Hello,

We sell airframes from a catalogue to workshops that build spraying drones for farmers and contractors. They add their own tank, pumps, battery and flight controller. We now need an agricultural spraying quadcopter frame in the 70 litre class, complete with motors, speed controllers and propellers. We expect to sell 200 a year.

It lifts 70 kg of liquid and 30 kg of the builder's equipment, 20 kg of which is the battery. A loaded hover must stay within the drives' continuous rating, and full thrust must reach 1.8 times the take-off weight. Frame and drives together may weigh 55 kg. Ready to fly, it may measure 4.5 m over the propeller tips. For transport, one person without tools must get it down to a floor area of 1.3 by 1.6 m. It must refuse to take off if it has not been made ready properly. It has to survive a loaded landing at 2 g with half as much sideways. It works in spray and dust and is hosed down every evening.

Some things are fixed. The tank stands on four points, 486 mm apart across and 385 mm along, and the flight controller must know what the tank still weighs. Tank and battery both drop in between faces 330 mm apart. The battery has 18 cells: 68.4 V, 78.3 V when full. Builders set their own M4 rivet nuts for the controller, 108 by 26 mm on top of the nose, and for a camera, 68 by 48 mm on its front. Nozzles have M10 x 1 threads, run at 5 bar and take 6 x 8 mm hose. There are three 2.4 GHz radios with SMA leads.

We saw, mill, turn, weld and assemble here. Regular suppliers do our castings, plastic and rubber mouldings, sheet metal, forgings, springs, composites, coatings and circuit boards.

# The design

**What the frame has to carry**

I allow 50 kg for frame and drives. With 70 kg of liquid and 30 kg of equipment, take-off mass is 150 kg, or 1,470 N. Each rotor hovers at 368 N. The drive I choose gives 430 N at its continuous rating and 760 N at most.

Three cases size the structure: full thrust on all four arms, a 2 g landing with half as much sideways, and daily folding by hand.

**Four rotors on a square, tank and battery in balance**

The tank's feet put the side beams 486 mm apart. Beams 50 mm wide leave an opening of 436 mm, and guides and rails standing 53 mm into it leave the 330 mm asked for.

The arms leave the corners at 37.5° to the end beams. That puts the rotors on a square, 2.50 m across its diagonal. Propellers of 1,546 mm then clear each other by about 220 mm, and the span is 4.05 m.

The tank's centre lies 78.5 mm ahead of the frame's and the battery 273 mm behind it. Full, 80 kg forward against 20 kg aft puts the centre of gravity within 6 mm of the middle. Empty, it moves some 60 mm aft, and the rear rotors carry some 7% more than the average.

**Getting 4 m down to a trailer's floor**

Arms that come off would mean opening high-current plugs in the field every day. Arms that swing level need to lie along the frame. Each reaches about 780 mm past its hinge and a side is only 832 mm long, so two would cross and one pair would have to sit a motor's height lower.

Arms that fold down avoid both. They hang beside the legs and snap into nylon clips on the landing gear. This sets the frame's height: with the beams' centre line at 865 mm, a folded arm's end stays 54 mm off the floor.

**A hinge that thrust closes**

Full thrust puts 760 N × 0.706 m = 537 N m on the fold. I set the 10 mm pin 29 mm below the arm's centre line, so thrust presses the end faces together above it. With the pressure centred 50 mm above the pin, the pin takes 10.7 kN. In double shear that is 68 MPa, or 83 MPa on the side where the hole for its end screw reaches the shear plane. Bending governs: from the middle of a cheek to the middle of a bush, 5.4 kN × 12.6 mm = 68 N m, or some 690 MPa on 98 mm³. Depending on its temper, 420 stainless yields at about 600 to 1,300 MPa, so the pin's hardness must be specified, or the pin made thicker, before release.

The latch only carries the arm's weight. Arm and rotor weigh about 7.6 kg, centred some 0.6 m out: 45 N m, or 610 N at the latch, 73 mm above the pin, and double that in a 2 g landing. A wall in the lever drops behind a horn on the arm's socket. The contact lies level with the lever's own pin, so the load has almost no moment to open it. A set screw takes out play.

A sprung acetal catch keeps the lever down, and a magnet in it faces a Hall switch. The arm's speed controller reports the switch over CAN, and with a catch open no controller starts its motor on the ground. In the air it only warns.

Socket and lever are milled from 7075-T6 and anodised. The arm is a bought carbon tube, 55 mm with a 2 mm wall. At the socket's mouth it takes 472 N m on 4,260 mm³, or 111 MPa.

**Beams and corners**

A welded frame would lose strength beside every weld and pull the arm roots out of line. I use sawn 6063-T6 box, 50 × 70 × 3 mm, bonded and riveted over corner pieces in a flat jig.

The corners must also pass the cables round inside, where no cutter reaches, so they are investment cast in A356 with a core. The core leaves 7 mm walls where the arm root meets the beams, which avoids a thick lump there. Spigots are milled to leave 0.3 mm for adhesive.

The rear beam is weakest, because it has a service window and socket holes. Thrust bends it with 760 N × 0.641 m = 487 N m. On about 9,200 mm³ at a socket hole, that is some 53 MPa.

**Direct drive**

A small motor with a 4:1 reducer would need only 7 N m, but would put a gear set out in the dust and spray. A direct outer-rotor motor needs 28 N m at 1,800 rpm for 430 N, and 50 N m at 2,400 rpm for 760 N. The bought stator and magnet ring give 28 N m rated and 52 N m peak.

Two sealed 6005 bearings sit 38 mm apart. I estimate 110 N m from the rotor in a fast turn, or 2.9 kN on each. The lower washer and screw carry the thrust.

Blades fold on hardened 16 mm sleeves, and spin pulls them straight. A disc spring gives an estimated 3.5 N m of drag, against 0.8 N m from a blade's own weight.

**Power and water**

Rated power is 5.3 kW a motor: 77 A, about 90 A with losses, and 220 A for seconds. At 68.4 V four arms draw 360 A and 880 A, within the battery connector's 500 A and 1,000 A for 10 s. Below about 60 V full thrust would pass 1,000 A, so the controllers need a current limit, which is still to be set.

The connector stands on two copper bars in a sealed room in the rear beam. The leads from there to the controllers run inside beams, hinges and tubes, away from spray and hose. A rubber grip holds them at each arm's root, and coils in the tube give slack.

Each arm has its own finned controller under the propeller's wash, which keeps the motor leads short. Four 100 kg load cells under the tank weigh the liquid.

A latching stop button sits in the hub's cover, beside the battery's connector. Without it, only the radio would keep the motors still while someone fills the tank or changes the battery. The hub board reports it over CAN, and while no motor is driven, none starts with the button pressed or its report missing. In the air a fault in its wiring stops nothing. Its body reaches 15 mm behind the cover's face, and clears the arms' leads by 2 mm.

A milled block under each motor takes the hoses and an M10 × 1 nozzle. Three arms carry a cone nozzle and an aerial; the rear left has a twin nozzle and a blanking plug.

**Landing gear**

Two bows of 38 × 2 mm 6061 tube are bent, welded to their side braces and then aged to T6. I estimate 290 N m at a leg's root in the hard landing. On the tube's 1,935 mm³ that is 150 MPa, and I estimate 165 MPa in the bracket above it, against 240 MPa at yield.

**Making 200 a year**

Fittings that repeat on every frame, such as tank guides, arm clips and hose rings, are moulded, with draft and even walls. Most structural fittings are milled, and the inside corners keep a cutter's radius. Flat covers are laser cut. Blades, arm tubes, stators, bearings, connectors and load cells are bought.

**Assembly and service**

The frame is bonded and riveted empty, then the harness is drawn in. Landing gear, weighing pads, guides and rails follow. Motors and controllers are built and closed on the bench, then mounted on the arms. Each arm's leads are plugged in before it is pinned to its corner. The power hub goes in through the window, and propellers come last. An arm comes off without soldering.

**Check against the brief**

- Thrust: 3,040 N on 1,470 N is 2.07 times, against 1.8. Met on the drives' figures; to be tested.
- Hover: 368 N against 430 N continuous. Met on the same figures; to be tested hot.
- Mass: the first estimate was 44 kg, and the pieces add up to 49.5 kg. Met, against 55 kg, with 5.5 kg left for what isn't among them, such as the boards' components, the arm fuses and the straps.
- Span: 4.05 m, against 4.5 m. Met.
- Packed: about 1.05 × 1.3 m with the blades lying along the arms, against 1.3 × 1.6 m. Met, but only friction keeps the blades folded and nothing stops the rotor from turning, so the user must strap it, and a hook-and-loop strap for each rotor comes with the frame. It is 1 m long, for a loop of about 0.8 m round the blades and the landing leg together, so that no arm can be spread, and no motor started, with its strap still on.
- Packing alone, without tools: catch, lever, clips and straps all work by hand. An arm's 45 N m is 64 N at its motor; whether one person can hold that and work the lever is to be tested.
- Take-off refused when unlatched: to be tested. Switches that only report an open catch would leave it to the builder's flight controller to heed the message, so the speed controllers refuse by themselves: while no motor is driven, none starts until all four catches report shut, and a missing report counts as open.
- Tank feet 486 × 385 mm, gap 436 − 2 × 53 = 330 mm, nose holes 108 × 26 and 68 × 48 mm, three SMA sockets, M10 × 1 nozzle threads, barbs for 6 mm hose and 9 mm eyes for its outside: met. The battery connector's 100 V covers 78.3 V, but the voltage ratings of the controllers' transistors and capacitors are still to be specified. Two pins reach 24 mm into the battery's gap, as its stops.
- Weighing the tank: the four cells are there; the reading is to be tested with the builder's flight controller.
- Nozzle block at 5 bar: to be leak tested.
- Hard landing: the stress at the welds is to be worked out first; then to be tested, above all at the welds.
- Spray, dust and washing: controllers and hub are sealed. The motors are open, with sealed bearings and drains. To be tested.

Known weak spots: the leads' field disturbs a compass near the hub, so its mast must lift it at least 250 mm above the bracket. The main supply has no fuse and relies on the battery's own protection. Each arm's plus lead needs a fuse at the hub that carries 220 A for seconds and breaks the battery's short-circuit current at 78.3 V; its size is to be worked out, and it takes room in the hub. The stop button halts no motor that already runs: that takes the radio.

The arm fuses, the rotor straps and the program by which the speed controllers refuse are not in the model that follows. All three must be there, and be tested together with the stop button, before a frame is sold.

design.py (build123d, millimetres) builds the pieces and their assembly, and ends with product, the parts list, where each made piece names the folder of its shop programs. Its other words: bodies: what moves as one, the first standing still; joins: how the copies of a body hold; joints: a tree, each at 0 in the pose drawn; stops: copies that meet at the end of a range; followers: pushed along until they touch; springs: their two ends; cables: drawn only; order: each copy with the way it comes from, and how far; show: about six seconds of the product at work; limbs: a latch, tab or flap that bends as part of its piece; carries: the load of its use; yearly: how many are made in a year; spec: the ratings, loads, sizes and flows of such a product; drives: what moves each axis; tools: tool points with their payload; balances: it walks, flies, swims or balances. Part 1 of 5:

FILE: design.py
"""Agricultural spraying quadcopter frame, 70 litre class: four arms that fold down, four direct drives, tube landing gear."""

import math
from dataclasses import dataclass, replace
from functools import cache

from build123d import *


# Centre frame. The nose points to -y. Heights on the frame and on the arms count from the arms' centre line.
ARM_Z = 865  # centre line of beams and arms over the floor
BEAM_W, BEAM_H, BEAM_R = 50, 70, 4
BEAM_T = 3
FRAME_X, FRAME_Y = 243, 391  # centre lines of the side and the end beams
SIDE_L, END_L = 2 * FRAME_Y - BEAM_W, 2 * FRAME_X - BEAM_W
SIDE_SPIGOT, END_SPIGOT, SPIGOT_T, SPIGOT_BOLT_T, SPIGOT_GAP = 76, 72, 4, 8, 0.3  # spigots and shoulders are milled, and the adhesive fills the gap
RIVET_HOLE, RIVET_GRIP = 4.2, BEAM_T + SPIGOT_GAP + SPIGOT_T
RIVET_NUT_HOLE, RIVET_NUT_HEAD, RIVET_NUT_THREAD = 7, (10, 1), (4.3, 9.8)  # M5
FLUSH_NUT_HOLE, FLUSH_NUT_SINK, FLUSH_NUT_THREAD, FLUSH_NUT_ROOM, DRAIN = 6, 0.5, (4.7, 9.2), 10, 5  # M4 rivet nuts with a sunk head
END_RIVET_X, END_RIVET_TOP, END_RIVET_SIDE = (-38, -83), 12, 19  # from the corner's centre
SIDE_RIVET_Y, SIDE_RIVET_TOP, CORNER_RIVET = (-56, -79), 9, (-12, 3)
CELL_Y, CELL_L, CELL_H, CELL_FLOOR, CELL_SCREW, CELL_W = (-271, 114), 68, 36, 6, 28, 38
CELL_PLUG_X, CELL_PLUG, CELL_PLUG_HOLE, CELL_STUD = 10, (10, 32, 7), 12, (8, 9)  # an M8 plug screws on under each cell, and hangs in the beam beside the power leads
GUIDE_Y, GUIDE_L, GUIDE_D, GUIDE_SCREW, GUIDE_WALL = (-355, 192), 45, 53, 22, 3  # GUIDE_Y: the square ends
FITTING_Z = 19  # screws of guides and rivets of saddles
RAIL_Y, RAIL_W, RAIL_D, RAIL_DROP, RAIL_SCREW_Z, RAIL_FLOOR = 273, 42, 53, 137, (20, -7), 10
RAIL_PIN_Y, RAIL_PIN_Z, RAIL_PIN_D, RAIL_PIN_L, RAIL_PIN_IN = 16, (10, -30), 5, 40, 16  # the battery's stop pin stands in one of four holes
SADDLE_Y, HOOK_Y, HOOK_X = (-278, 175, 278), (-270, -130, 40, 210), 12
RADAR_X, RADAR_W, RADAR_SCREW_Z, RADAR_FLOOR = 100, 26, (3, -21), 11
# The power hub lies under the compass bracket, which is only the foot of the buyer's mast. In loaded hover the leads give up to 47 uT at its top,
# so the compass stands 250 or more above it, where 2 uT are left
TRUSS_W, TRUSS_H, TRUSS_FOOT, TRUSS_T, TRUSS_SCREW, TRUSS_Y = 44, 56, 30, 4, (13, -17), 23
NOSE_TOP, NOSE_FACE = (54, 13), (34, 24)  # holes for the M4 rivet nuts of the buyer's controller and camera

# Power hub: a sealed room in the rear beam, between two rubber bulkheads and under a gasketed cover. Heights count from the inside of the inner wall
WINDOW_L, WINDOW_H, WINDOW_R, COVER_L, COVER_H, COVER_T, COVER_PITCH, COVER_SCREW_Z = 268, 39, 5.2, 284, 66, 3, 65, 27
SEALED_NUT_HEAD, SEALED_NUT_THREAD, COVER_FOAM = (9, 1), (4.7, 13.5), 1.5  # the foam is squeezed by a third, down to the heads of the rivet nuts
HUB_DEPTH = BEAM_W - BEAM_T + SEALED_NUT_HEAD[1]  # the cover's inner face
BULKHEAD_X, BULKHEAD_T, BULKHEAD_SQUEEZE = END_L / 2 - END_SPIGOT, 10, 0.5  # BULKHEAD_X: its back, against the corner's spigot
CARRIER_X, CARRIER_STEP, CARRIER_H, CARRIER_T, CARRIER_SCREW = (-102, 90), -42, 37, 9, 54
HUB_X, HUB_L, HUB_H, BOARD_T, BOARD_HOLE = 24, 128, 36, 1.6, 3.2
FUSE_X, FUSE_Y, FUSE_ROOM = -6, (-6.5, 1.5), (48, 17, 7.2)  # two 6.3 x 32 ceramic fuses hang under the board, in a pocket of the carrier
POST_D, POST_SPIGOT, HUB_POST_L = 7, 5, 8  # terminal posts M4, soldered into a board
BAR_L, BAR_H, BAR_T, BAR_Z, BAR_LUG, BAR_FOOT, BAR_SCREW, CLINCH_HOLE = 100, 16, 4, 11, 43, 31.5, 8, 8.7
BAR_BACK = CARRIER_T + BOARD_T + HUB_POST_L
INLET_X, INLET_FLANGE, INLET_NOSE, INLET_FOAM, INLET_GAP = -65, (54, 37), (44, 27), 5, 3.4
SHROUD_BASE, SHROUD_NOSE, SHROUD_H, SHROUD_SCREW = (90, 30), (56, 46), 44, (36, 12)  # lengths, and how far each stands out from the cover
PUMP_X, PORT_X, PORT_D, PORT_L, NUT_T = 72, 108, 20, 13, 2  # sockets for the buyer's pumps and flight controller
CONTACT_SUNK, PORT_CAP = 4, (24, 7.5, 2)  # both are live, so their contacts are female and lie this far down in the insulator; a cap seals each: across, thread, end wall
SMA_X, SMA_D, SMA_L, SMA_HOLE, SMA_LEAD = (20, -25, -55), 6.35, 11, 6.5, (14, 5)  # sockets for the buyer's radios
STOP_X, STOP_D, STOP_DEPTH, STOP_LEAD, STOP_LOOP = 46, 22, 15, 11.5, 61  # the stop button in the cover: its short body stays clear of the arms' leads, and its own lead leaves sideways

# Landing gear
LEG_D, BRACE_D, TUBE_WALL, LEG_BEND, BRACE_BEND = 38, 25, 2, 125, 60
LEG_AIM, LEG_TOP = (276, 319, 760), 815  # a point on a leg's centre line, and the height at which its tube ends
BRACKET_T, BRACKET_H, BRACKET_FOOT, RIB_W, RIB_OUT, LEG_Y, LEG_BOLT = 8, 62, -27, 22, 20, 319, 17  # at 2 g, with half as much sideways, a root takes 290 N m: 165 MPa in the rib, 150 in the tube
LEG_SPIGOT_D, LEG_SPIGOT_BORE, LEG_SPIGOT_L, LEG_RIVET_GRIP = 33.7, 24, 60, 7.4  # bonded and riveted in the tube
HEEL_STEP = 19, 2.5  # the heel bears on the beam's underside, and steps down before its rivets
SKID_X, SKID_Y, FOOT_R, FOOT_L, FOOT_Y, FOOT_GROOVE_R, FOOT_GROOVE_W, FOOT_GROOVE_Y = 424, 446, 35, 90, 270, 31, 7, 17
BRACE_Z, SIDE_BRACE_Z = 474, 466
STUB_D, STUB_WALL, STUB_X, BRACE_END, BRACE_SCREW_X, BRACE_BOLT_HOLE = 30, 3, 232, 298, 266, 5.3
BRACE_KNEES = (183, 0, 0), (108, 262, 68)  # x; outward and up from the brace's ends
CLIP_T, CLIP_D, CLIP_LAND, CLIP_END, CLIP_RIB = 24, 37, 19, 304, 3.3
CLIP_KNEE, CLIP_WAIST, CLIP_REACH, CLIP_SNAP = (-34, 39.5), (14, 31), 24, 3.5  # the ribs flex by 1.1%, and the jaws let the tube go at about 80 N: 29 N m on the arm

# Arm: x runs outward from the corner's centre, y to the left
ARM_ANGLE, ARM_L = 37.5, 808  # ARM_L: to the rotor's axis
ARM_D, ARM_WALL = 55, 2
JOINT_X, ROOT_R, ROOT_BORE, ROOT_BLEND, BLEND_ANGLE = 113, 30, 42, 31, 40
NODE_END, NODE_WALL, NODE_R, NODE_END_R = 29, 7, 4, 3  # the corner is cored out where its root meets the beams
FOLD_X, FOLD_Z, FOLD_PIN, FOLD_R, FOLD_RANGE = 102, -29, 10, 10, 90
KEEL_Z = FOLD_Z - FOLD_R
TONGUE_W, BUSH_D, BUSH_L, BUSH_T, FORK_X = 32, 12, 12, 1, 88
FORK_W = TONGUE_W + 2 * BUSH_T + 0.4
LEVER_X, LEVER_Z, LEVER_PIN, LEVER_W, LEVER_ROOM, LEVER_BOSS, LEVER_END, LEVER_RANGE = 100, 45, 8, 40, 30, 12, 205, 90
LUG_W, LUG_R = 29.2, 8.5
CAM_R, HORN_TOP, CAM_WALL, NOSE_WALL, NOSE_ROOF = 40, 55, 12, 3, 52
CAM_GAP, CAM_SCREW_Z, CAM_SCREW_L = 0.5, 44, 16  # a set screw in the horn bridges the gap, and takes the play out of the latch
CAM_RAMP = 15  # degrees; below the screw the lever's wall falls back, and draws a sagging arm home; it is greased
SOCKET_R, SOCKET_END, SOCKET_FLOOR, SOCKET_PIN_X, SOCKET_SCREW_X, SOCKET_SCREW_Z = 31, 187, 6, 152, (162, 178), -33.5
HORN_W, HORN_BASE, BEAK_X, BEAK_POST, BEAK_W, BEAK_TIP, BEAK_TOP, BEAK_RAMP = 22, 35, 160, 8, 12, 177, 51, 30  # BEAK_RAMP: degrees from upright
CATCH_X, CATCH_TRAVEL, CATCH_BITE, CATCH_PIN, CATCH_PIN_L, CATCH_PIN_IN = 189, 5, 4, 6, 35, 9
CATCH_BODY, CATCH_Z, CATCH_LEDGE, CATCH_W = (180, 196), (38.4, NOSE_ROOF - 0.3), LEVER_Z - 0.6, LEVER_ROOM - 0.4
CATCH_CHEEK, CATCH_SLOT, CATCH_LEAD, CATCH_RAMP = 166, 19, 2, 30  # two cheeks carry the guide past the ramp
SPRING_D, SPRING_WIRE, SPRING_COILS, SPRING_FREE, SPRING_SEAT = 7, 0.7, 9, 26, 184
SPRING_L = LEVER_END - NOSE_WALL - SPRING_SEAT
# A Hall switch in the beak's post faces the south pole of a magnet in the catch: 85 mT with the catch home, 22 mT and off at 2 mm back, 8 mT with the catch on the beak's tip
SENSOR_Z, SENSOR_D, SENSOR_L, SENSOR_WAY_X, MAGNET = 41, 6, 12, 154, (3, 2)
WAY_D, LINER_BORE, LINER_FLANGE, GRIP_X, GRIP_L, GRIP_SQUEEZE = 36, 33, 2, 72, 12, 0.4  # the cables' way through the fold
CROSS_PIN, CLAMP_THREAD, SLIT_W, SAW_R, SAW_CLEAR = 8, 15, 2, 31.5, 9  # a slit runs out with its saw's radius
PIN_HEAD, PIN_HEAD_T, PIN_FIT, PIN_WASHER = 15, 3, 0.03, (5.3, 15, 1)
RING_W, RING_T, RING_EAR, RING_BOLT_Z, RING_X, LANCE_X = 11, 4, 26.5, 37, (341, 325, 363, 325), 558  # RING_X: arms 1 to 4

# Speed controller: x from its middle
ESC_X, ESC_L, ESC_W, ESC_R, ESC_WALL, ESC_ROOM_R = 636, 140, 60, 7, 3, 5.5
ESC_EAR_X, ESC_EAR_Y, ESC_EAR_R, ESC_EAR_T = (-30, 35), 37, 6.5, 6
TRAY_Z, TRAY_TOP, TRAY_FLOOR, TRAY_RIM, SADDLE_Z, SADDLE_L, SADDLE_W = 29, 32.6, 31.5, 36, 24, 12, 27
GASKET_T, GASKET_GAP, GASKET_STOP = 2, 1.4, 10  # the foam is squeezed by 30%, down to four bosses
ESC_Z, ESC_SHOULDER, ESC_TOP, ESC_TOP_W = TRAY_TOP + GASKET_GAP, 66, 74, 48
FIN_X, FIN_PITCH, FIN_GAP, FIN_COUNT, FIN_ROWS, FIN_LANE = -59, 6, 3, 11, 5, 4  # FIN_X: the first gap
DOME_X, DOME_ROOF = (2.5, 46), 71
ESC_LEDGE, ESC_BOARD_L, ESC_BOARD_W, ESC_BOARD_T, MOSFET_H, PAD_GAP = 56.6, 132, 52, 2.4, 2.3, 1.5
ESC_SCREW, ESC_NOTCH = (61, 21), 4.5  # the board's corner screws come down from notches in the housing's top
ESC_BOARD_Z, ESC_BOSS_X, ESC_BOSS_D = ESC_LEDGE - ESC_BOARD_T, (-35, -12), 6  # two more screws between the transistors keep it against the pads
LINK_X, LINK_L, LINK_W, LINK_POST, LINK_POST_L = -37, 58, 46, (-60.5, 5.5), 16  # the board of link capacitors hangs under the bridge
RIM_END, SHEET_X, SHEET_W, SHEET_R, SHEET_T = -56, (-64.5, -14), 48, 5, 0.5  # the tray's rim stops short of the live posts, and a sheet insulates its floor
PEDESTAL_Z = ESC_LEDGE + PAD_GAP
ESC_ROOF = PEDESTAL_Z + MOSFET_H
HEAT_PAD, BOARD_PAD = (-24, 65, 13), (-31, 50, 16)  # on each row of transistors, and on the copper between them: middle, length, width
MOSFET_Y, HEAT_PAD_T = 16.7, 2
PHASE_X, PHASE_SOCKET, PHASE_NOSE, PHASE_DEPTH, PHASE_GRIP = 50, (20, 32, 12), 10, 12, (16.5, 15)  # the motor plugs into a socket on the board
COLLAR_X, COLLAR_D, COLLAR_BORE, COLLAR_Z, SEAL_H, SEAL_LIP, SEAL_SQUEEZE = 2.5, 28, 24, 21, 12.5, 1.5, 0.6
STRAP_T, STRAP_R, STRAP_TOP, STRAP_REACH, STRAP_BAND, STRAP_ARCH, STRAP_NOTCH = 2, 2, 28.5, 44, 20, 6, 21
POWER_D, PHASE_D, SIGNAL_D, THIN_D, SENSOR_LEAD_D, POWER_Y, PHASE_Y = 8, 6, 5, 3, 2, 4.7, 10
PHASE_Z = ESC_BOARD_Z - PHASE_SOCKET[2] / 2

# Motor and its mount: x from the rotor's axis
MOUNT_X, MOUNT_PLATE_X, MOUNT_W, MOUNT_UNDER, MOUNT_TOP, MOUNT_KEEL, MOUNT_KEEL_W = (-58, 35), -100, 72, 29, 38, -46, 30
MOUNT_FLARE_X, MOUNT_FLARE_W, MOUNT_WELL = (-60, -32), 88, (20, 6)  # the plate widens for the motor's screws, which go in from below beside the sleeve
MOUNT_PIN_X, MOUNT_SCREW_X, MOUNT_SCREW_Z, MOUNT_GAP_X, MOUNT_GAP_W, MOUNT_GAP_TOP = 18, (-49, 6), -37, -26, 11, 17
HOOD_X, HOOD_W, HOOD_SCREW, HOOD_EAR_Z, HOOD_ROOF = (-100, -78), 46, (-90, 27), 62, 69
BEARING_BORE, BEARING_D, BEARING_W, BEARING_Z = 25, 47, 12, (44, 82)  # 6005-2RS C3
BEARING_TOP, SHAFT_D, BEARING_SEAT = BEARING_Z[1] + BEARING_W, BEARING_BORE + 0.01, BEARING_D - 0.02  # m5 and N7; retaining compound for 175 C holds the outer rings when the base is hot
BASE_R, BASE_RIM, BASE_FLOOR, BASE_SCREW, TOWER_R, TOWER_TOP, LIP_D, SEAT_WALL = 67, 57, 44, (24, 38), 28, 95, 42, 3.5
BASE_WEB, BASE_RIB, BASE_DRAIN_Y, BASE_NOTCH_X = (53, 58), 10, 37, -52  # a web and four ribs tie the bearings' tower to the stator's seat
STATOR_R, STATOR_BORE, STATOR_Z, STATOR_H, TEETH, POLES, END_TURN = 70, 96, 63, 30, 36, 42, 4.5
BELL_R, BELL_Z, BELL_SEAM, IRON_T, MAGNET_T = 76, 59, 100, 2.5, 3
CAP_RIM, CAP_TOP, CAP_BOSS_R, CAP_UNDER, CAP_SPIGOT, CAP_PILOT, HUB_PILOT_L = 109.5, 112, 33, 99, 95, 36, 4
VENTS, VENT_Z, VENT_H, VENT_R, VENT_DEPTH, VANES, VANE_T = 20, 101, 5, 11, 7.5, 10, 3
# The rotor's moment, 110 N m in a fast turn, goes through a flange: its eight M5 screws of 6 kN keep it shut to 490 N m, and the hub's four keep the hub down to 250
FLANGE_D, FLANGE_Z, FLANGE_SCREW, SHAFT_SHOULDER, SHAFT_HOLLOW, BELL_WASHER = 60, (96, 102), (23, 10), 30, (16, 22), (10.5, 30, 5)

# Propeller: x along the blades
PROP_R, BLADE_X, BLADE_BOLT, BLADE_RANGE, NECK_W = 773, 54, 10, 90, 36
HUB_FOOT_R, HUB_FOOT_TOP, HUB_BAR_TOP, HUB_POST_TOP, HUB_BOLT = 32, 122, 126, 142, (10, 23)
YOKE_T, YOKE_RIB, YOKE_ROUND, BOLT_WASHER = 8, 2, 3, (10.5, 20, 2)
WAIST_W, WAIST_R = 25, 100  # of the yoke and the post under it
PIVOT_D, PIVOT_BORE, PIVOT_IN, BLADE_WASHER = 16, 10.2, (3, 2), (16.2, 32, 1.5)  # each blade turns on a hard sleeve, let into hub and yoke and clamped by its bolt
DISC_SPRING, DISC_FITTED = (16.3, 31.5, 0.8), 1.1  # 1.85 high when free; its 690 N give the blade about 3.5 N m of drag
NECK_T = HUB_POST_TOP - HUB_BAR_TOP - 2 * BLADE_WASHER[2] - DISC_FITTED
BLADE_Z = HUB_BAR_TOP + BLADE_WASHER[2] + NECK_T / 2
BLADE_CAMBER = 0.05
BLADE_ROWS = [  # radius, leading edge, trailing edge, thickness, pitch, droop, share of aerofoil in the section
    (74, 17, 17, 11.4, 0, 0, 0), (88, 18, 19, 11.4, 2, 0, 0.1), (110, 21, 30, 11.5, 9, 0, 0.5), (140, 25, 52, 11, 15, 0, 0.9),
    (175, 27, 66, 10.5, 18, 0, 1), (220, 27, 66, 10, 18, 0, 1), (300, 25, 59, 8.5, 16, 1, 1), (400, 23, 51, 7, 14, 2, 1), (500, 21, 43, 6, 12.5, 3, 1),
    (600, 19, 34, 5, 11.5, 5, 1), (700, 16, 26, 3.5, 10.5, 6, 1), (745, 14, 19, 3, 10, 7, 1), (PROP_R, 11, 13, 2.5, 10, 8, 1)]
ROTOR_ANGLE = (49.5, 127, 49.5, 127)  # where the blades point, from +x

# Lamp, antenna and nozzle at the arm's end
LAMP_D, LAMP_L, LAMP_PLUG, LAMP_SEAT, LAMP_BOARD, LENS_L, LENS_T, LENS_DOME, LENS_BLEND = 58, 18, 26, 52, 44, 16, 2.5, 15, 1.5
LAMP_RING, LAMP_GROOVE = (48, 2), (-7, -4)  # an O-ring steadies the lamp in the tube
LENS_TAB, LAMP_DRAIN, LAMP_DRAIN_ANGLE = (16, 9), 3, 40  # the lens has a tab below; two drains lie either side of the antenna
ANTENNA_X, ANTENNA_L = 10, 169
LAMP_FLAT, LAMP_FLAT_W, ANTENNA_SEAT, ANTENNA_THREAD = 20.5, 10, 24, 5  # the antenna screws onto an SMA bulkhead socket, whose body a keyway keeps from turning
BLOCK_X, BLOCK_W, BLOCK_H, BLOCK_SCREW_X, BLOCK_SCREW_Y, BARB_Y, WATERWAY = (-58, 24), 54, 20, (-38, -13), 8, 16, 6
BLOCK_Z = MOUNT_KEEL - BLOCK_H

LEAD_IN = 0.5
COARSE = {3: 0.5, 4: 0.7, 5: 0.8, 6: 1, 8: 1.25, 10: 1.5}
CLEAR = {3: 3.4, 4: 4.5, 5: 5.5, 6: 6.6, 8: 9}
X, Y, Z = Vector(1, 0, 0), Vector(0, 1, 0), Vector(0, 0, 1)
BOTH = (1, -1)
UP, DOWN = (Align.CENTER, Align.CENTER, Align.MIN), (Align.CENTER, Align.CENTER, Align.MAX)


@dataclass
class Holes:
    """Holes of one size and direction. at: their mouths; kind: drilled, flat (bottomed), reamed or tapped."""
    name: str
    at: list
    along: Vector
    d: float
    depth: float
    kind: str = "drilled"
    blind: bool = False
    fine: float = 0
    lead: float = 0

    @property
    def pitch(self):
        return self.fine or COARSE[self.d]

    @property
    def drill_depth(self):
        return self.depth + (3 * self.pitch if self.kind == "tapped" and self.blind else 0)

    def mapped(self, move):
        """The same holes, turned or mirrored about the origin."""
        return replace(self, at=[move(Vector(p)) for p in self.at], along=move(self.along))

    def seats(self, above=0):
        return [seat(Vector(p) - self.along * above, -self.along) for p in self.at]


def seat(at, up):
    return Location(Plane(at, z_dir=up))


def drill(*groups):
    """Cuts the holes in the piece that is being built."""
    for h in groups:
        tool = Solid.make_cylinder(h.d / 2, h.depth)
        if h.drill_depth > h.depth:
            tool = tool.fuse(Solid.make_cylinder((h.d - h.pitch) / 2, h.drill_depth))
        if h.lead:
            tool = tool.fuse(Solid.make_cone(h.d / 2 + h.lead, h.d / 2, h.lead))
        with Locations(*[seat(p, h.along) for p in h.at]):
            add(tool, mode=Mode.SUBTRACT)


def outline(*points, mode=Mode.ADD):
    """A polygon through the points, whichever way round they run."""
    points = [tuple(p)[:2] for p in points]
    area = sum(a[0] * b[1] - a[1] * b[0] for a, b in zip(points, points[1:] + points[:1]))
    Polygon(*(points if area > 0 else points[::-1]), align=None, mode=mode)


def span(x0, x1, y0, y1, radius=0, mode=Mode.ADD):
    """A rectangle between two pairs of limits, in the sketch that is being built."""
    with Locations(((x0 + x1) / 2, (y0 + y1) / 2)):
        RectangleRounded(abs(x1 - x0), abs(y1 - y0), radius, mode=mode) if radius else Rectangle(abs(x1 - x0), abs(y1 - y0), mode=mode)


def corners(sketch, *points):
    """The sketch's vertices nearest to the points."""
    return [min(sketch.vertices(), key=lambda v: math.dist((v.X, v.Y), p)) for p in points]


def turned(*points):
    """A body of revolution about z from (radius, z) points."""
    with BuildPart() as part:
        with BuildSketch(Plane.XZ):
            outline(*points)
        revolve(axis=Axis.Z)
    return part.part


def drafted(sketch, thickness, angle):
    """A moulding that parts in its middle plane."""
    with BuildPart() as part:
        extrude(sketch, amount=thickness / 2)
        draft([f for f in part.faces() if abs(f.normal_at().Z) < 0.5], Plane.XY, angle)
        mirror(about=Plane.XY)
    return part.part


def bends(points, radius):
    """For each inner point of a bent line: where the bend starts, its middle, where it ends, and its angle."""
    out = []
    for a, b, c in zip(points, points[1:], points[2:]):
        u, v = (b - a).normalized(), (c - b).normalized()
        half = math.radians(u.get_angle(v)) / 2
        reach = radius * math.tan(half)
        out.append((b - u * reach, b + (v - u) * radius * math.tan(half / 2) / (2 * math.cos(half)), b + v * reach, math.degrees(2 * half)))
    return out


def bent_line(points, radius):
    edges, last = [], points[0]
    for start, middle, end, _ in bends(points, radius):
        edges += [Edge.make_line(last, start), Edge.make_three_point_arc(start, middle, end)]
        last = end
    return Wire([*edges, Edge.make_line(last, points[-1])])


flip_x = lambda p: Vector(-p.X, p.Y, p.Z)
flip_y = lambda p: Vector(p.X, -p.Y, p.Z)
polar = lambda r, degrees: (r * math.cos(math.radians(degrees)), r * math.sin(math.radians(degrees)))


# ---------------------------------------------------------------- centre frame

# The joint at the rear right corner, from that corner's centre; the other three are its mirror images
END_RIVETS = [
    Holes("top rivets", [(x, s * END_RIVET_TOP, BEAM_H / 2) for x in END_RIVET_X for s in BOTH], -Z, RIVET_HOLE, BEAM_T),
    Holes("bottom rivets", [(x, 0, -BEAM_H / 2) for x in END_RIVET_X], Z, RIVET_HOLE, BEAM_T),
    Holes("outer rivets", [(x, BEAM_W / 2, s * END_RIVET_SIDE) for x in END_RIVET_X for s in BOTH], -Y, RIVET_HOLE, BEAM_T),
    Holes("inner rivets", [(x, -BEAM_W / 2, END_RIVET_SIDE) for x in END_RIVET_X], Y, RIVET_HOLE, BEAM_T)]
SIDE_RIVETS = [
    Holes("top rivets", [*[(s * SIDE_RIVET_TOP, SIDE_RIVET_Y[0], BEAM_H / 2) for s in BOTH], (0, SIDE_RIVET_Y[1], BEAM_H / 2)], -Z, RIVET_HOLE, BEAM_T),
    Holes("bottom rivets", [(0, y, -BEAM_H / 2) for y in SIDE_RIVET_Y], Z, RIVET_HOLE, BEAM_T)]
LEG_BOLTS = Holes("leg bolts", [(BEAM_W / 2, LEG_Y - FRAME_Y + a * LEG_BOLT, b * LEG_BOLT) for a in BOTH for b in BOTH], -X, CLEAR[6], BEAM_T)


def at_both_ends(holes, shift, flip):
    at = [Vector(p) + shift for p in holes.at]
    return replace(holes, at=at + [flip(p) for p in at])


def flush_nuts(name, at, along):
    return Holes(name, at, along, FLUSH_NUT_HOLE, BEAM_T, lead=FLUSH_NUT_SINK)


def beam_drain(x=0):
    return Holes("drain", [(x, 0, -BEAM_H / 2)], Z, DRAIN, BEAM_T, lead=LEAD_IN)


GUIDE_SCREW_Y = GUIDE_Y[0] + GUIDE_SCREW, GUIDE_Y[1] - GUIDE_SCREW
CELL_SCREWS = flush_nuts("weighing pads", [(0, y + s * CELL_SCREW, BEAM_H / 2) for y in CELL_Y for s in BOTH], -Z)
GUIDE_SCREWS = flush_nuts("tank guides", [(-BEAM_W / 2, y, s * FITTING_Z) for y in GUIDE_SCREW_Y for s in BOTH], X)
RAIL_SCREWS = Holes("rivet nuts of the battery rail", [(-BEAM_W / 2, RAIL_Y, z) for z in RAIL_SCREW_Z], X, RIVET_NUT_HOLE, BEAM_T)
CELL_LEADS = Holes("plugs of the cells", [(CELL_PLUG_X, y, BEAM_H / 2) for y in CELL_Y], -Z, CELL_PLUG_HOLE, BEAM_T)
SADDLE_RIVETS = Holes("hose saddles", [(BEAM_W / 2, y, s * FITTING_Z) for y in SADDLE_Y for s in BOTH], -X, RIVET_HOLE, BEAM_T)
HOOK_RIVETS = Holes("hose hooks", [(HOOK_X, y, -BEAM_H / 2) for y in HOOK_Y], Z, RIVET_HOLE, BEAM_T)
SIDE_BEAM_HOLES = [*[at_both_ends(h, Y * FRAME_Y, flip_y) for h in (*SIDE_RIVETS, LEG_BOLTS)], CELL_SCREWS, GUIDE_SCREWS, RAIL_SCREWS, SADDLE_RIVETS, HOOK_RIVETS, CELL_LEADS, beam_drain()]
END_BEAM_HOLES = [at_both_ends(h, X * FRAME_X, flip_x) for h in END_RIVETS]
RADAR_SCREWS = flush_nuts("radar brackets", [(s * RADAR_X, BEAM_W / 2, z) for s in BOTH for z in RADAR_SCREW_Z], -Y)
FRONT_BEAM_HOLES = [*END_BEAM_HOLES, RADAR_SCREWS, beam_drain(),
                    flush_nuts("controller mount", [(a * NOSE_TOP[0], b * NOSE_TOP[1], BEAM_H / 2) for a in BOTH for b in BOTH], -Z),
                    flush_nuts("camera mount", [(a * NOSE_FACE[0], BEAM_W / 2, b * NOSE_FACE[1]) for a in BOTH for b in BOTH], -Y)]
TRUSS_SCREWS = flush_nuts("compass bracket", [(s * TRUSS_SCREW[0], TRUSS_Y + TRUSS_SCREW[1], BEAM_H / 2) for s in BOTH], -Z)
COVER_SCREWS = Holes("hub cover", [(k * COVER_PITCH, BEAM_W / 2, s * COVER_SCREW_Z) for k in range(-2, 3) for s in BOTH], -Y, FLUSH_NUT_HOLE, BEAM_T)
CARRIER_SCREWS = Holes("hub carrier", [(s * CARRIER_SCREW, -BEAM_W / 2, 0) for s in BOTH], Y, CLEAR[5], BEAM_T)
PORT_HOLES = Holes("M20 sockets", [(x, 0, -BEAM_H / 2) for x in (PORT_X, PUMP_X)], Z, PORT_D + 0.5, BEAM_T)
SMA_HOLES = Holes("SMA sockets", [(x, 0, -BEAM_H / 2) for x in SMA_X], Z, SMA_HOLE, BEAM_T)
REAR_BEAM_HOLES = [*END_BEAM_HOLES, TRUSS_SCREWS, COVER_SCREWS, CARRIER_SCREWS, PORT_HOLES, SMA_HOLES]


def box_beam(plane, length, holes):
    with BuildPart() as beam:
        with BuildSketch(plane):
            RectangleRounded(BEAM_W, BEAM_H, BEAM_R)
            RectangleRounded(BEAM_W - 2 * BEAM_T, BEAM_H - 2 * BEAM_T, BEAM_R - BEAM_T, mode=Mode.SUBTRACT)
        extrude(amount=length / 2, both=True)
        drill(*holes)
    return beam.part


@cache
def make_right_beam():
    return box_beam(Plane.XZ, SIDE_L, SIDE_BEAM_HOLES)


def make_left_beam():
    return mirror(make_right_beam(), Plane.YZ)


def make_front_beam():
    return box_beam(Plane.YZ, END_L, FRONT_BEAM_HOLES)


def make_rear_beam():
    with BuildPart() as beam:
        add(box_beam(Plane.YZ, END_L, REAR_BEAM_HOLES))
        with BuildSketch(Plane.XZ.offset(-BEAM_W / 2)):  # service window
            RectangleRounded(WINDOW_L, WINDOW_H, WINDOW_R)
        extrude(amount=BEAM_T, mode=Mode.SUBTRACT)
    return beam.part


to_arm = lambda p: Vector(p).rotate(Axis.Z, -ARM_ANGLE)  # a corner is drawn with x along its arm
SPIGOT_W, SPIGOT_H = BEAM_W - 2 * (BEAM_T + SPIGOT_GAP), BEAM_H - 2 * (BEAM_T + SPIGOT_GAP)
END_FACE, SIDE_FACE = (Plane(way * BEAM_W / 2, x_dir=Z.cross(way), z_dir=way) for way in (to_arm(-X), to_arm(-Y)))


def in_spigot(holes, **changes):
    sunk = replace(holes, at=[Vector(p) + holes.along * (BEAM_T + SPIGOT_GAP) for p in holes.at], depth=SPIGOT_T)
    return replace(sunk, **changes).mapped(to_arm)


SPIGOT_HOLES = [*map(in_spigot, END_RIVETS + SIDE_RIVETS), in_spigot(LEG_BOLTS, d=6, kind="tapped", depth=SPIGOT_BOLT_T),
                in_spigot(Holes("room for a guide's nuts", [(-BEAM_W / 2, -GUIDE_SCREW_Y[0] - FRAME_Y, s * FITTING_Z) for s in BOTH], X, FLUSH_NUT_ROOM, 0)),
                in_spigot(Holes("room for a pad's nut", [(0, CELL_SCREW - CELL_Y[0] - FRAME_Y, BEAM_H / 2)], -Z, FLUSH_NUT_ROOM, 0))]
# The corner is cast in one, so the two rivets in its top only close their holes
CORNER_RIVETS = Holes("top rivets", [(*at, BEAM_H / 2) for at in (CORNER_RIVET, CORNER_RIVET[::-1])], -Z, RIVET_HOLE, RIVET_GRIP).mapped(to_arm)
ROOT_HOLES = [Holes("fold pin", [(FOLD_X, ROOT_R, FOLD_Z)], -Y, FOLD_PIN, 2 * ROOT_R, "reamed"),
              Holes("lever pin", [(LEVER_X, LUG_W / 2, LEVER_Z)], -Y, LEVER_PIN, LUG_W, "reamed")]


def run_out(x, r):
    """What a turn about the arm takes from the corner's upper half: a cone that passes the root's radius at x, and runs out into the radius r."""
    on_cone = lambda radius: (x + (ROOT_R - radius) / math.tan(math.radians(BLEND_ANGLE)), radius)
    with BuildSketch() as section:
        outline(on_cone(r), (JOINT_X + 1, r), (JOINT_X + 1, 2 * ROOT_R), on_cone(2 * ROOT_R))
    return section.sketch


@cache
def corner_rooms(past=0):
    """The rooms inside a corner: the cable ways from the end beam and from the side beam, and the node with the way through the arm root.."""
    ways = []
    for face, length, bolted in ((END_FACE, END_SPIGOT, SPIGOT_T), (SIDE_FACE, SIDE_SPIGOT, SPIGOT_BOLT_T)):
        with BuildPart() as way:
            with BuildSketch(face.offset(length + past)):
                span(SPIGOT_T - SPIGOT_W / 2, SPIGOT_W / 2 - bolted, SPIGOT_T - SPIGOT_H / 2, SPIGOT_H / 2 - SPIGOT_T, 2)
            extrude(amount=-(length + past + BEAM_W - SPIGOT_BOLT_T))
        ways.append(way.part)
    with BuildPart() as root:
        with BuildSketch(Plane.YZ.offset(-NODE_R)):
            RectangleRounded(2 * (ROOT_R - NODE_WALL), SPIGOT_H - 2 * SPIGOT_T, NODE_R)
        extrude(amount=NODE_R + NODE_END)
        fillet(root.faces().sort_by(Axis.X)[-1].edges(), NODE_END_R)
        revolve(run_out(ROOT_BLEND - NODE_WALL / math.sin(math.radians(BLEND_ANGLE)), ROOT_BORE / 2 - 1), Axis.X, 180, mode=Mode.SUBTRACT)
        add(Solid.make_cylinder(ROOT_BORE / 2, JOINT_X + past, Plane.YZ))
    return *ways, root.part


@cache
def corner_body():
    """The outside of a corner."""
    end, stop = JOINT_X, LEVER_Z - LEVER_BOSS
    with BuildPart() as corner:
        with BuildSketch():
            Rectangle(BEAM_W, BEAM_W, rotation=-ARM_ANGLE)
            span(0, end, -ROOT_R, ROOT_R)
        extrude(amount=BEAM_H / 2, both=True)
        revolve(run_out(ROOT_BLEND, ROOT_R), Axis.X, 180, mode=Mode.SUBTRACT)  # the flat top runs out into the round root
        with BuildSketch(Plane.XZ):  # the fork's cheeks end round the fold pin
            span(FOLD_X, end + 1, FOLD_Z + 3, KEEL_Z)
        extrude(amount=ROOT_R, both=True, mode=Mode.SUBTRACT)
        with BuildSketch(Plane.XZ):
            with BuildLine():
                Polyline((FOLD_X + FOLD_R, FOLD_Z), (end, FOLD_Z + 3), (9, FOLD_Z + 3), (9, -BEAM_H / 2), (17, KEEL_Z), (FOLD_X, KEEL_Z))
                RadiusArc((FOLD_X, KEEL_Z), (FOLD_X + FOLD_R, FOLD_Z), -FOLD_R)
            make_face()
        extrude(amount=ROOT_R, both=True)
        with BuildSketch(Plane.XZ):  # lug of the lever, with the step that stops it
            with BuildLine():
                Polyline((LEVER_X + LUG_R, LEVER_Z), (end, stop), (end, 20), (LEVER_X - 13, 20), (LEVER_X - 13, stop), (LEVER_X - LUG_R, stop), (LEVER_X - LUG_R, LEVER_Z))
                ThreePointArc((LEVER_X - LUG_R, LEVER_Z), (LEVER_X, LEVER_Z + LUG_R), (LEVER_X + LUG_R, LEVER_Z))
            make_face()
        extrude(amount=LUG_W / 2, both=True)
        with BuildSketch(Plane.XY.offset(KEEL_Z)):  # lightening pocket
            span(36, FORK_X - 5, 6 - ROOT_R, ROOT_R - 6, 5)
        extrude(amount=13, mode=Mode.SUBTRACT)
        fillet(corner.edges(Select.LAST).group_by(Axis.Z)[-1], 3)
        for face, length in ((END_FACE, END_SPIGOT), (SIDE_FACE, SIDE_SPIGOT)):
            with BuildSketch(face):
                RectangleRounded(SPIGOT_W, SPIGOT_H, 2)
            extrude(amount=length)
            chamfer(corner.faces().sort_by(Axis(face.origin, face.z_dir))[-1].edges(), 1)
    return corner.part


@cache
def make_corner_a():
    with BuildPart() as corner:
        add(corner_body())
        add(corner_rooms(), mode=Mode.SUBTRACT)
        with BuildSketch(Plane.YZ.offset(FORK_X)):
            span(-FORK_W / 2, FORK_W / 2, KEEL_Z - 1, -11)
        extrude(amount=JOINT_X - FORK_X, mode=Mode.SUBTRACT)
        drill(*SPIGOT_HOLES, CORNER_RIVETS, *ROOT_HOLES)
    return corner.part


def make_corner_b():
    return mirror(make_corner_a(), Plane.XZ)


CELL_BOLTS = Holes("cell screws", [(0, s * 12, 0) for s in BOTH], Z, CLEAR[4], CELL_FLOOR)
PAD_HOLES = [Holes("beam screws", [(0, s * CELL_SCREW, 0) for s in BOTH], Z, CLEAR[4], CELL_FLOOR), CELL_BOLTS,
             replace(CELL_BOLTS, name="screw heads", d=8, depth=3, kind="flat"), Holes("plug", [(CELL_PLUG_X, 0, 0)], Z, CELL_PLUG_HOLE, CELL_FLOOR)]


def make_weighing_pad():
    with BuildPart() as pad:
        with BuildSketch():
            RectangleRounded(BEAM_W, CELL_L, 3)
        extrude(amount=CELL_H)
        with BuildSketch(Plane.XY.offset(CELL_FLOOR)):
            RectangleRounded(CELL_W + 1, CELL_W + 1, 5.5)
            with Locations(*[(0, s * (CELL_SCREW + 5)) for s in BOTH]):
                SlotOverall(22, 12, rotation=90)
        extrude(amount=CELL_H, mode=Mode.SUBTRACT)
        drill(*PAD_HOLES)
    return pad.part


def guide_body(inset):
    """A tank guide stands on the beam at z = 0; its square end lies at x = 0."""
    with BuildPart() as body:
        with BuildSketch(Plane.XZ):
            outline((0, -1), (GUIDE_L, -1), (GUIDE_L, 18 - 1.4 * inset), (12 - 0.4 * inset, GUIDE_D - inset), (5 + 0.4 * inset, GUIDE_D - inset), (0, GUIDE_D - 5 - 1.4 * inset))
        extrude(amount=BEAM_H / 2, both=True)
        with BuildSketch():
            span(0.1 + inset, GUIDE_L - 0.1 - inset, 0.1 + inset - BEAM_H / 2, BEAM_H / 2 - 0.1 - inset, 6 - inset)
        extrude(amount=GUIDE_D + 1, taper=1, mode=Mode.INTERSECT)
    return body.part


GUIDE_BOSSES, GUIDE_FLOOR = [(GUIDE_SCREW, s * FITTING_Z, 0) for s in BOTH], GUIDE_WALL


@cache
def guide_room():
    with BuildPart() as room:  # cored from the beam's side
        add(guide_body(GUIDE_WALL))
        under_roof = lambda edge: edge.bounding_box().min.Z > GUIDE_WALL
        fillet(room.edges().filter_by(under_roof), GUIDE_WALL / 2)
        with Locations(*GUIDE_BOSSES):
            Cone(6.5, 7.5, GUIDE_D, align=UP, mode=Mode.SUBTRACT)
        fillet(room.edges(Select.NEW).filter_by(under_roof), GUIDE_WALL / 4)
    return room.part


def make_tank_guide():
    with BuildPart() as guide:
        add(guide_body(0))
        add(guide_room(), mode=Mode.SUBTRACT)
        with Locations(*GUIDE_BOSSES):
            Cylinder(CLEAR[4] / 2, GUIDE_FLOOR, align=UP, mode=Mode.SUBTRACT)
            with Locations((0, 0, GUIDE_FLOOR)):
                Cone(4, 4.8, GUIDE_D, align=UP, mode=Mode.SUBTRACT)
    return guide.part


RAIL_GROOVE = 22, 5
RAIL_FACE = RAIL_D - RAIL_GROOVE[1]
RAIL_HOLES = [Holes("upper screw head", [(RAIL_FACE, 0, RAIL_SCREW_Z[0])], -X, 10, RAIL_FACE - RAIL_FLOOR, "flat"),
              Holes("lower screw head", [(RAIL_FACE, 0, RAIL_SCREW_Z[1])], -X, 16, RAIL_FACE - RAIL_FLOOR, "flat"),
              Holes("battery detent", [(RAIL_FACE, 0, -74)], -X, 16, 25, "flat"),
              Holes("screws", [(RAIL_FLOOR, 0, z) for z in RAIL_SCREW_Z], -X, CLEAR[5], RAIL_FLOOR)]
RAIL_PINS = Holes("stop pin", [(RAIL_D, s * RAIL_PIN_Y, z) for z in RAIL_PIN_Z for s in BOTH], -X, RAIL_PIN_D - 0.1, RAIL_PIN_IN, blind=True)
RAIL_SEATS = Holes("heads of the rivet nuts", [(0, 0, z) for z in RAIL_SCREW_Z], X, RIVET_NUT_HEAD[0] + 0.5, RIVET_NUT_HEAD[1], "flat")


def make_battery_rail():
    with BuildPart() as rail:
        with BuildSketch(Plane.XZ) as side:
            outline((0, BEAM_H / 2), (0, -70), (RAIL_D - 12, -RAIL_DROP), (RAIL_D, -RAIL_DROP), (RAIL_D, BEAM_H / 2))
            chamfer(corners(side, (RAIL_D, BEAM_H / 2)), 8)
        extrude(amount=RAIL_W / 2, both=True)
        with BuildSketch(Plane.XY):
            span(RAIL_FACE, RAIL_D + 1, -RAIL_GROOVE[0] / 2, RAIL_GROOVE[0] / 2)
        extrude(amount=RAIL_DROP + 1, both=True, mode=Mode.SUBTRACT)
        drill(*RAIL_HOLES, RAIL_PINS, RAIL_SEATS)
    return rail.part


RADAR_OFF, RADAR_PANEL, RADAR_NOTCH = 20, 3, 17  # the ladder's face, from the beam; the depth of the panel round its screws; the foot of the V in its top
RADAR_HOLES = [Holes("screw heads", [(0, RADAR_OFF, z) for z in RADAR_SCREW_Z], -Y, 8, RADAR_OFF - RADAR_FLOOR, "flat"),
               Holes("screws", [(0, RADAR_FLOOR, z) for z in RADAR_SCREW_Z], -Y, CLEAR[4], RADAR_FLOOR)]


def make_radar_bracket():
    with BuildPart() as bracket:
        with BuildSketch(Plane.YZ) as side:
            outline((0, 30), (0, -30), (14, -30), (14, -76), (34, -121), (44, -121), (44, -98), (RADAR_OFF, -66), (RADAR_OFF, 12), (3, 30))
            fillet(corners(side, (14, -30), (RADAR_OFF, -66)), 6.5)
        extrude(amount=RADAR_W / 2, both=True)
        with BuildSketch(Plane.XZ):
            span(-8, 8, -38, -50, 5.2)
            span(-8, 8, -54, -86, 5.2)
        extrude(amount=-50, mode=Mode.SUBTRACT)
        with BuildSketch(Plane.XZ) as notch:
            outline((0, RADAR_NOTCH), *[Vector(0, RADAR_NOTCH) + Vector(polar(40, 90 + s * 40)) for s in BOTH])
            fillet(corners(notch, (0, RADAR_NOTCH)), 5.2)
        extrude(amount=-RADAR_OFF, mode=Mode.SUBTRACT)
        with BuildSketch(Plane.XZ.offset(-RADAR_OFF)):
            span(-8, 8, 10, -30, 5.2)
        extrude(amount=RADAR_PANEL, mode=Mode.SUBTRACT)
        drill(*RADAR_HOLES)
    return bracket.part


def truss_windows():
    """In the upright, from the bracket's underside."""
    low, high, half = 12, TRUSS_H - 4, TRUSS_W / 2 - 3.5
    with BuildSketch() as windows:
        outline((4 - half, low), (half - 4, low), (0, high - 20))
        for s in BOTH:
            outline((s * half, low + 3), (s * half, high - 11), (s * 1.5, high - 11), (s * 1.5, high - 14))
        span(-half, half, high - 8, high)
        fillet(windows.vertices(), 1.6)
    return windows.sketch


TRUSS_HOLES = Holes("screws", [(s * TRUSS_SCREW[0], -TRUSS_SCREW[1], 0) for s in BOTH], Z, CLEAR[4], TRUSS_T)


def truss_angle(high):
    with BuildPart() as angle:
        with BuildSketch(Plane.YZ):
            outline((TRUSS_FOOT, 0), (0, 0), (0, high), (TRUSS_T, high), (TRUSS_T, TRUSS_T), (TRUSS_FOOT, TRUSS_T))
        extrude(amount=TRUSS_W / 2, both=True)
    return angle.part


def make_compass_bracket():
    with BuildPart() as bracket:
        add(truss_angle(TRUSS_H))
        extrude(Plane.XZ * truss_windows(), amount=TRUSS_T, dir=Y, mode=Mode.SUBTRACT)
        drill(TRUSS_HOLES)
    return bracket.part


# ---------------------------------------------------------------- power hub; its y points down, its z toward the cover

SHROUD_THREADS = Holes("cover", [(a * SHROUD_SCREW[0], b * SHROUD_SCREW[1], 0) for a in BOTH for b in BOTH], Z, 4, 11, "tapped", blind=True)
COVER_HOLES = [(x, z) for x, _, z in COVER_SCREWS.at]
HUB_SCREWS = [(INLET_X + BAR_FOOT, 0), (12, 14), (12, -14), (83, 0)]
PLUG_ROW, PUMP_PLUG_X, PORT_PLUG_X = 13.5, 46, 80  # on the hub board, in the lower row
PLUG_X = {"cell": (24, 58), "signal": (34, 68)}  # left and right; the rear arms' plugs stand in the upper row


def nose_outline(play=0, mode=Mode.ADD):
    RectangleRounded(INLET_NOSE[0] + 2 * play, INLET_NOSE[1] + 2 * play, 5 + play, mode=mode)


def make_hub_cover():
    with BuildPart() as cover:
        with BuildSketch():
            RectangleRounded(COVER_L, COVER_H, 5)
            with Locations((STOP_X, 0)):
                Circle(STOP_D / 2 + 0.15, mode=Mode.SUBTRACT)
            with Locations((INLET_X, 0)):
                nose_outline(0.5, Mode.SUBTRACT)
            with Locations(*COVER_HOLES, *[(INLET_X + x, y) for x, y, _ in SHROUD_THREADS.at]):
                Circle(CLEAR[4] / 2, mode=Mode.SUBTRACT)
        extrude(amount=COVER_T)
    return cover.part


def make_cover_gasket():
    with BuildPart() as gasket:
        with BuildSketch():
            RectangleRounded(COVER_L, BEAM_H - 2 * BEAM_R, 5)
            RectangleRounded(WINDOW_L, WINDOW_H, WINDOW_R, mode=Mode.SUBTRACT)
            for x, y in COVER_HOLES:
                SlotCenterPoint((x, 1.25 * y), (x, y), SEALED_NUT_HEAD[0] + 0.4, mode=Mode.SUBTRACT)
        extrude(amount=COVER_FOAM)
    return gasket.part


def make_inlet_gasket():  # between the inlet's flange and the cover
    with BuildPart() as gasket:
        with BuildSketch():
            RectangleRounded(*INLET_FLANGE, 5)
            nose_outline(mode=Mode.SUBTRACT)
        extrude(amount=INLET_FOAM)
    return gasket.part


def make_inlet_shroud():  # guides the battery's plug, and comes off with the cover
    with BuildPart() as shroud:
        for length, high in (SHROUD_BASE, SHROUD_NOSE):
            with BuildSketch():
                RectangleRounded(length, SHROUD_H, 5)
                nose_outline(0.5, Mode.SUBTRACT)
            extrude(amount=high)
        drill(SHROUD_THREADS)
    return shroud.part


def make_bulkhead(side):  # squeezed all round in the beam, and round each lead
    with BuildPart() as bulkhead:
        with BuildSketch():
            RectangleRounded(*[size - 2 * (BEAM_T - BULKHEAD_SQUEEZE) for size in (BEAM_W, BEAM_H)], BEAM_R - BEAM_T + BULKHEAD_SQUEEZE)
            for k in ALL:
                for lead, at in hub_lanes(k).items() if QUARTERS[k - 1][0] == side else ():
                    with Locations(at):
                        Circle(LEAD_D[lead] / 2 - 0.15, mode=Mode.SUBTRACT)
        extrude(amount=BULKHEAD_T)
        chamfer([e for face in bulkhead.faces().filter_by(Axis.Z) for e in face.outer_wire().edges()], 1)
    return bulkhead.part


def make_right_bulkhead():
    return make_bulkhead(1)


def make_left_bulkhead():
    return make_bulkhead(-1)


CARRIER_THREADS = [Holes("beam screw", [(s * CARRIER_SCREW, 0, 0)], Z, 5, CARRIER_T, "tapped", blind=s < 0) for s in BOTH]
CARRIER_HOLES = [Holes("heads of the inlet's screws", [(INLET_X + a * BAR_SCREW, b * BAR_Z, BAR_BACK) for a in BOTH for b in BOTH], -Z, 12, 6.5, "flat"),
                 Holes("bars", [(INLET_X - BAR_FOOT, s * BAR_Z, BAR_BACK) for s in BOTH], -Z, 4, 9.5, "tapped", blind=True),
                 Holes("board", [(x, y, CARRIER_T) for x, y in HUB_SCREWS], -Z, 3, CARRIER_T, "tapped"),
                 Holes("pins of the pump's plug", [(PUMP_PLUG_X + s * 2.5, PLUG_ROW, CARRIER_T) for s in BOTH], -Z, 4, 3, "flat")]


def make_hub_carrier():  # insulates bars and board from the beam, and holds them with their bolts and plugs toward the window
    with BuildPart() as carrier:
        with BuildSketch():
            span(*CARRIER_X, -CARRIER_H / 2, CARRIER_H / 2, 3)
        extrude(amount=BAR_BACK)
        with BuildSketch(Plane.XY.offset(CARRIER_T)):
            span(CARRIER_STEP, CARRIER_X[1], -CARRIER_H, CARRIER_H)
        extrude(amount=BAR_BACK, mode=Mode.SUBTRACT)
        with BuildSketch(Plane.XY.offset(CARRIER_T)):
            with Locations((FUSE_X, sum(FUSE_Y) / 2)):
                RectangleRounded(*FUSE_ROOM[:2], 3.2)
        extrude(amount=-FUSE_ROOM[2], mode=Mode.SUBTRACT)
        drill(*CARRIER_THREADS, *CARRIER_HOLES)
    return carrier.part


def make_bus_bar():
    with BuildPart() as bar:
        with BuildSketch():
            RectangleRounded(BAR_L, BAR_H, 3)
            for x, d in ((BAR_SCREW, CLEAR[6]), (BAR_FOOT, CLEAR[4]), (BAR_LUG, CLINCH_HOLE)):
                with GridLocations(2 * x, 0, 2, 1):
                    Circle(d / 2, mode=Mode.SUBTRACT)
        extrude(amount=BAR_T)
    return bar.part

def bare_board(length, width, radius, screws, leads=(), thick=BOARD_T):
    with BuildPart() as board:
        with BuildSketch():
            RectangleRounded(length, width, radius)
            with Locations(*screws):
                Circle(BOARD_HOLE / 2, mode=Mode.SUBTRACT)
        extrude(amount=thick)
        drill(*leads)
    return board.part


HUB_POSTS = Holes("posts", [(INLET_X + BAR_FOOT - HUB_X, -s * BAR_Z, 0) for s in BOTH], Z, POST_SPIGOT + 0.1, BOARD_T)  # plus, minus


def make_hub_board():  # the bars are screwed straight to its two posts, so no thin lead is unfused
    return bare_board(HUB_L, HUB_H, 3, [(x - HUB_X, y) for x, y in HUB_SCREWS], [HUB_POSTS])


# ---------------------------------------------------------------- landing gear

SKID = Vector(SKID_X, 0, FOOT_R)  # the bow's origin: the middle of its skid


def on_leg(z):
    """The rear right leg's centre line at that height."""
    low, high = SKID + Y * SKID_Y, Vector(LEG_AIM)
    return low + (high - low) * ((z - low.Z) / (high.Z - low.Z))


LEG_WAY = (on_leg(LEG_TOP) - on_leg(0)).normalized()
LEG_ACROSS = (Y - LEG_WAY * LEG_WAY.Y).normalized()
BRACE_AT = on_leg(BRACE_Z)
BOW_HALF = [on_leg(FOOT_R) - SKID, on_leg(LEG_TOP) - SKID]
BOW_LINE = [*map(flip_y, BOW_HALF[::-1]), *BOW_HALF]


def leg_rivets(top, d, bore):
    """Through both walls, halfway along the spigot; top: the middle of the tube's end."""
    return [Holes("rivet", [top - LEG_WAY * LEG_SPIGOT_L / 2 + LEG_ACROSS * s * d / 2], -LEG_ACROSS * s, RIVET_HOLE, (d - bore) / 2 + 0.5) for s in BOTH]


BOW_RIVETS = [h.mapped(move) for h in leg_rivets(BOW_HALF[1], LEG_D, LEG_D - 2 * TUBE_WALL) for move in (Vector, flip_y)]
BOW_DRAIN = Holes("drain", [(0, 0, -LEG_D / 2)], Z, 4, TUBE_WALL + 0.5)


def bent_tube(line, d, radius):
    with BuildPart() as tube:
        with BuildSketch(Plane(line[0], z_dir=line[1] - line[0])):
            Circle(d / 2)
            Circle(d / 2 - TUBE_WALL, mode=Mode.SUBTRACT)
        sweep(path=bent_line(line, radius))
    return tube.part


def make_landing_bow():
    with BuildPart() as bow:
        add(bent_tube(BOW_LINE, LEG_D, LEG_BEND))
        drill(*BOW_RIVETS, BOW_DRAIN)
    return bow.part


BRACKET_AT = Vector(FRAME_X + BEAM_W / 2, LEG_Y, ARM_Z)  # the bracket's origin: the middle of its bolts, on the beam's face
LEG_SEAT = Plane(on_leg(LEG_TOP) - BRACKET_AT, x_dir=LEG_ACROSS, z_dir=-LEG_WAY)
BRACKET_BOLTS = Holes("leg bolts", [(BRACKET_T, a * LEG_BOLT, b * LEG_BOLT) for a in BOTH for b in BOTH], -X, CLEAR[6], BRACKET_T)
BRACKET_RIVETS = leg_rivets(LEG_SEAT.origin, LEG_SPIGOT_D, LEG_SPIGOT_BORE)


@cache
def make_leg_bracket_a():
    half, r, (step_x, step) = BRACKET_H / 2, LEG_SPIGOT_D / 2, HEEL_STEP
    with BuildPart() as bracket:
        with BuildSketch(Plane.XY.offset(half)):
            span(0, BRACKET_T, -half, half)
            span(0, RIB_OUT, -RIB_W / 2, RIB_W / 2)
            with Locations((LEG_SEAT.origin.X, LEG_SEAT.origin.Y)):
                Circle(LEG_D / 2 + 1)
            make_hull()
        extrude(amount=-2 * BRACKET_H)
        split(bisect_by=LEG_SEAT, keep=Keep.BOTTOM)
        with BuildSketch(Plane.XZ):  # the beam's seat, and the rib's taper
            span(-BEAM_W, 0, -BEAM_H / 2, BEAM_H)
            span(-BEAM_W, -step_x, -BEAM_H / 2 - step, 0)
            outline((RIB_OUT, -LEG_BOLT), (RIB_OUT, half), (BRACKET_T + 2, half))
        extrude(amount=BRACKET_H, both=True, mode=Mode.SUBTRACT)
        with BuildSketch(Plane.YZ.offset(BRACKET_T)):  # the plate's face, on both sides of the rib
            for s in BOTH:
                span(s * RIB_W / 2, s * BRACKET_H, BRACKET_FOOT, BRACKET_H, 5.2)
        extrude(amount=RIB_OUT, mode=Mode.SUBTRACT)
        with Locations(LEG_SEAT):
            add(turned((LEG_SPIGOT_BORE / 2, 0), (r, 0), (r, LEG_SPIGOT_L - 1), (r - 1, LEG_SPIGOT_L), (LEG_SPIGOT_BORE / 2, LEG_SPIGOT_L)))
        drill(BRACKET_BOLTS, *BRACKET_RIVETS)
    return bracket.part


def make_leg_bracket_b():
    return mirror(make_leg_bracket_a(), Plane.XZ)


def cope(at, way):
    """The notch that a leg takes out of a tube's end."""
    return Holes("cope", [at - way * 25], way, LEG_D, 50, "flat")


SIDE_BRACE_HALF = on_leg(SIDE_BRACE_Z).Y
SIDE_BRACE_END = round(SIDE_BRACE_HALF - 12)
SIDE_BRACE_COPES = [cope(Y * SIDE_BRACE_HALF, LEG_WAY), cope(-Y * SIDE_BRACE_HALF, flip_y(LEG_WAY))]


def make_side_brace():
    with BuildPart() as brace:
        with BuildSketch(Plane.XZ):
            Circle(BRACE_D / 2)
            Circle(BRACE_D / 2 - TUBE_WALL, mode=Mode.SUBTRACT)
        extrude(amount=SIDE_BRACE_END, both=True)
        drill(*SIDE_BRACE_COPES)
    return brace.part


STUB_L = round(BRACE_AT.X - STUB_X - 10)
STUB_HOLES = [Holes("cross brace", [(0, 0, 0)], X, BRACE_D + 0.5, STUB_L),
              cope(X * (BRACE_AT.X - STUB_X), LEG_WAY), Holes("bolt", [(BRACE_SCREW_X - STUB_X, -STUB_D / 2, 0)], Y, BRACE_BOLT_HOLE, STUB_D)]


@cache
def make_brace_socket_a():
    with BuildPart() as stub:
        with BuildSketch(Plane.YZ):
            Circle(STUB_D / 2)
            Circle(STUB_D / 2 - STUB_WALL, mode=Mode.SUBTRACT)
        extrude(amount=STUB_L)
        drill(*STUB_HOLES)
    return stub.part


def make_brace_socket_b():
    return mirror(make_brace_socket_a(), Plane.XZ)


BRACE_HALF = [Vector(BRACE_END, 0, 0), *map(Vector, BRACE_KNEES)]
BRACE_LINE = [*map(flip_x, BRACE_HALF), *BRACE_HALF[::-1]]
BRACE_BOLTS = Holes("bolts", [(s * BRACE_SCREW_X, -BRACE_D / 2, 0) for s in BOTH], Y, BRACE_BOLT_HOLE, BRACE_D)


def make_cross_brace():
    with BuildPart() as brace:
        add(bent_tube(BRACE_LINE, BRACE_D, BRACE_BEND))
        drill(BRACE_BOLTS)
    return brace.part


CLIP_L, NUT_TRAP, CLIP_CORES = CLIP_END - STUB_X, 8.2, ((-62, -6), (-34, 36.3), *[(a, s * b) for a, b in ((-3, 30.6), (13, 27.6)) for s in BOTH])
CLIP_BOLT = Holes("bolt", [(BRACE_SCREW_X - STUB_X, -CLIP_LAND, 0)], Y, CLEAR[5], 2 * CLIP_LAND)


def in_clip(a, b):
    """From the folded arm's centre, a outward and b to the left, into the clip's plane."""
    p = Vector(FOLD_X - FOLD_Z + a, b).rotate(Axis.Z, ARM_ANGLE)
    return FRAME_X + p.X - STUB_X, FRAME_Y + p.Y - BRACE_AT.Y


def clip_bore(end, past=0):
    """Half of the sleeve's bore, which widens toward that end."""
    return Solid.make_cone(STUB_D / 2 + 0.2, STUB_D / 2 + 0.2 + (CLIP_L / 2 + past) / 100, CLIP_L / 2 + past, Plane(X * CLIP_L / 2, z_dir=X * end))
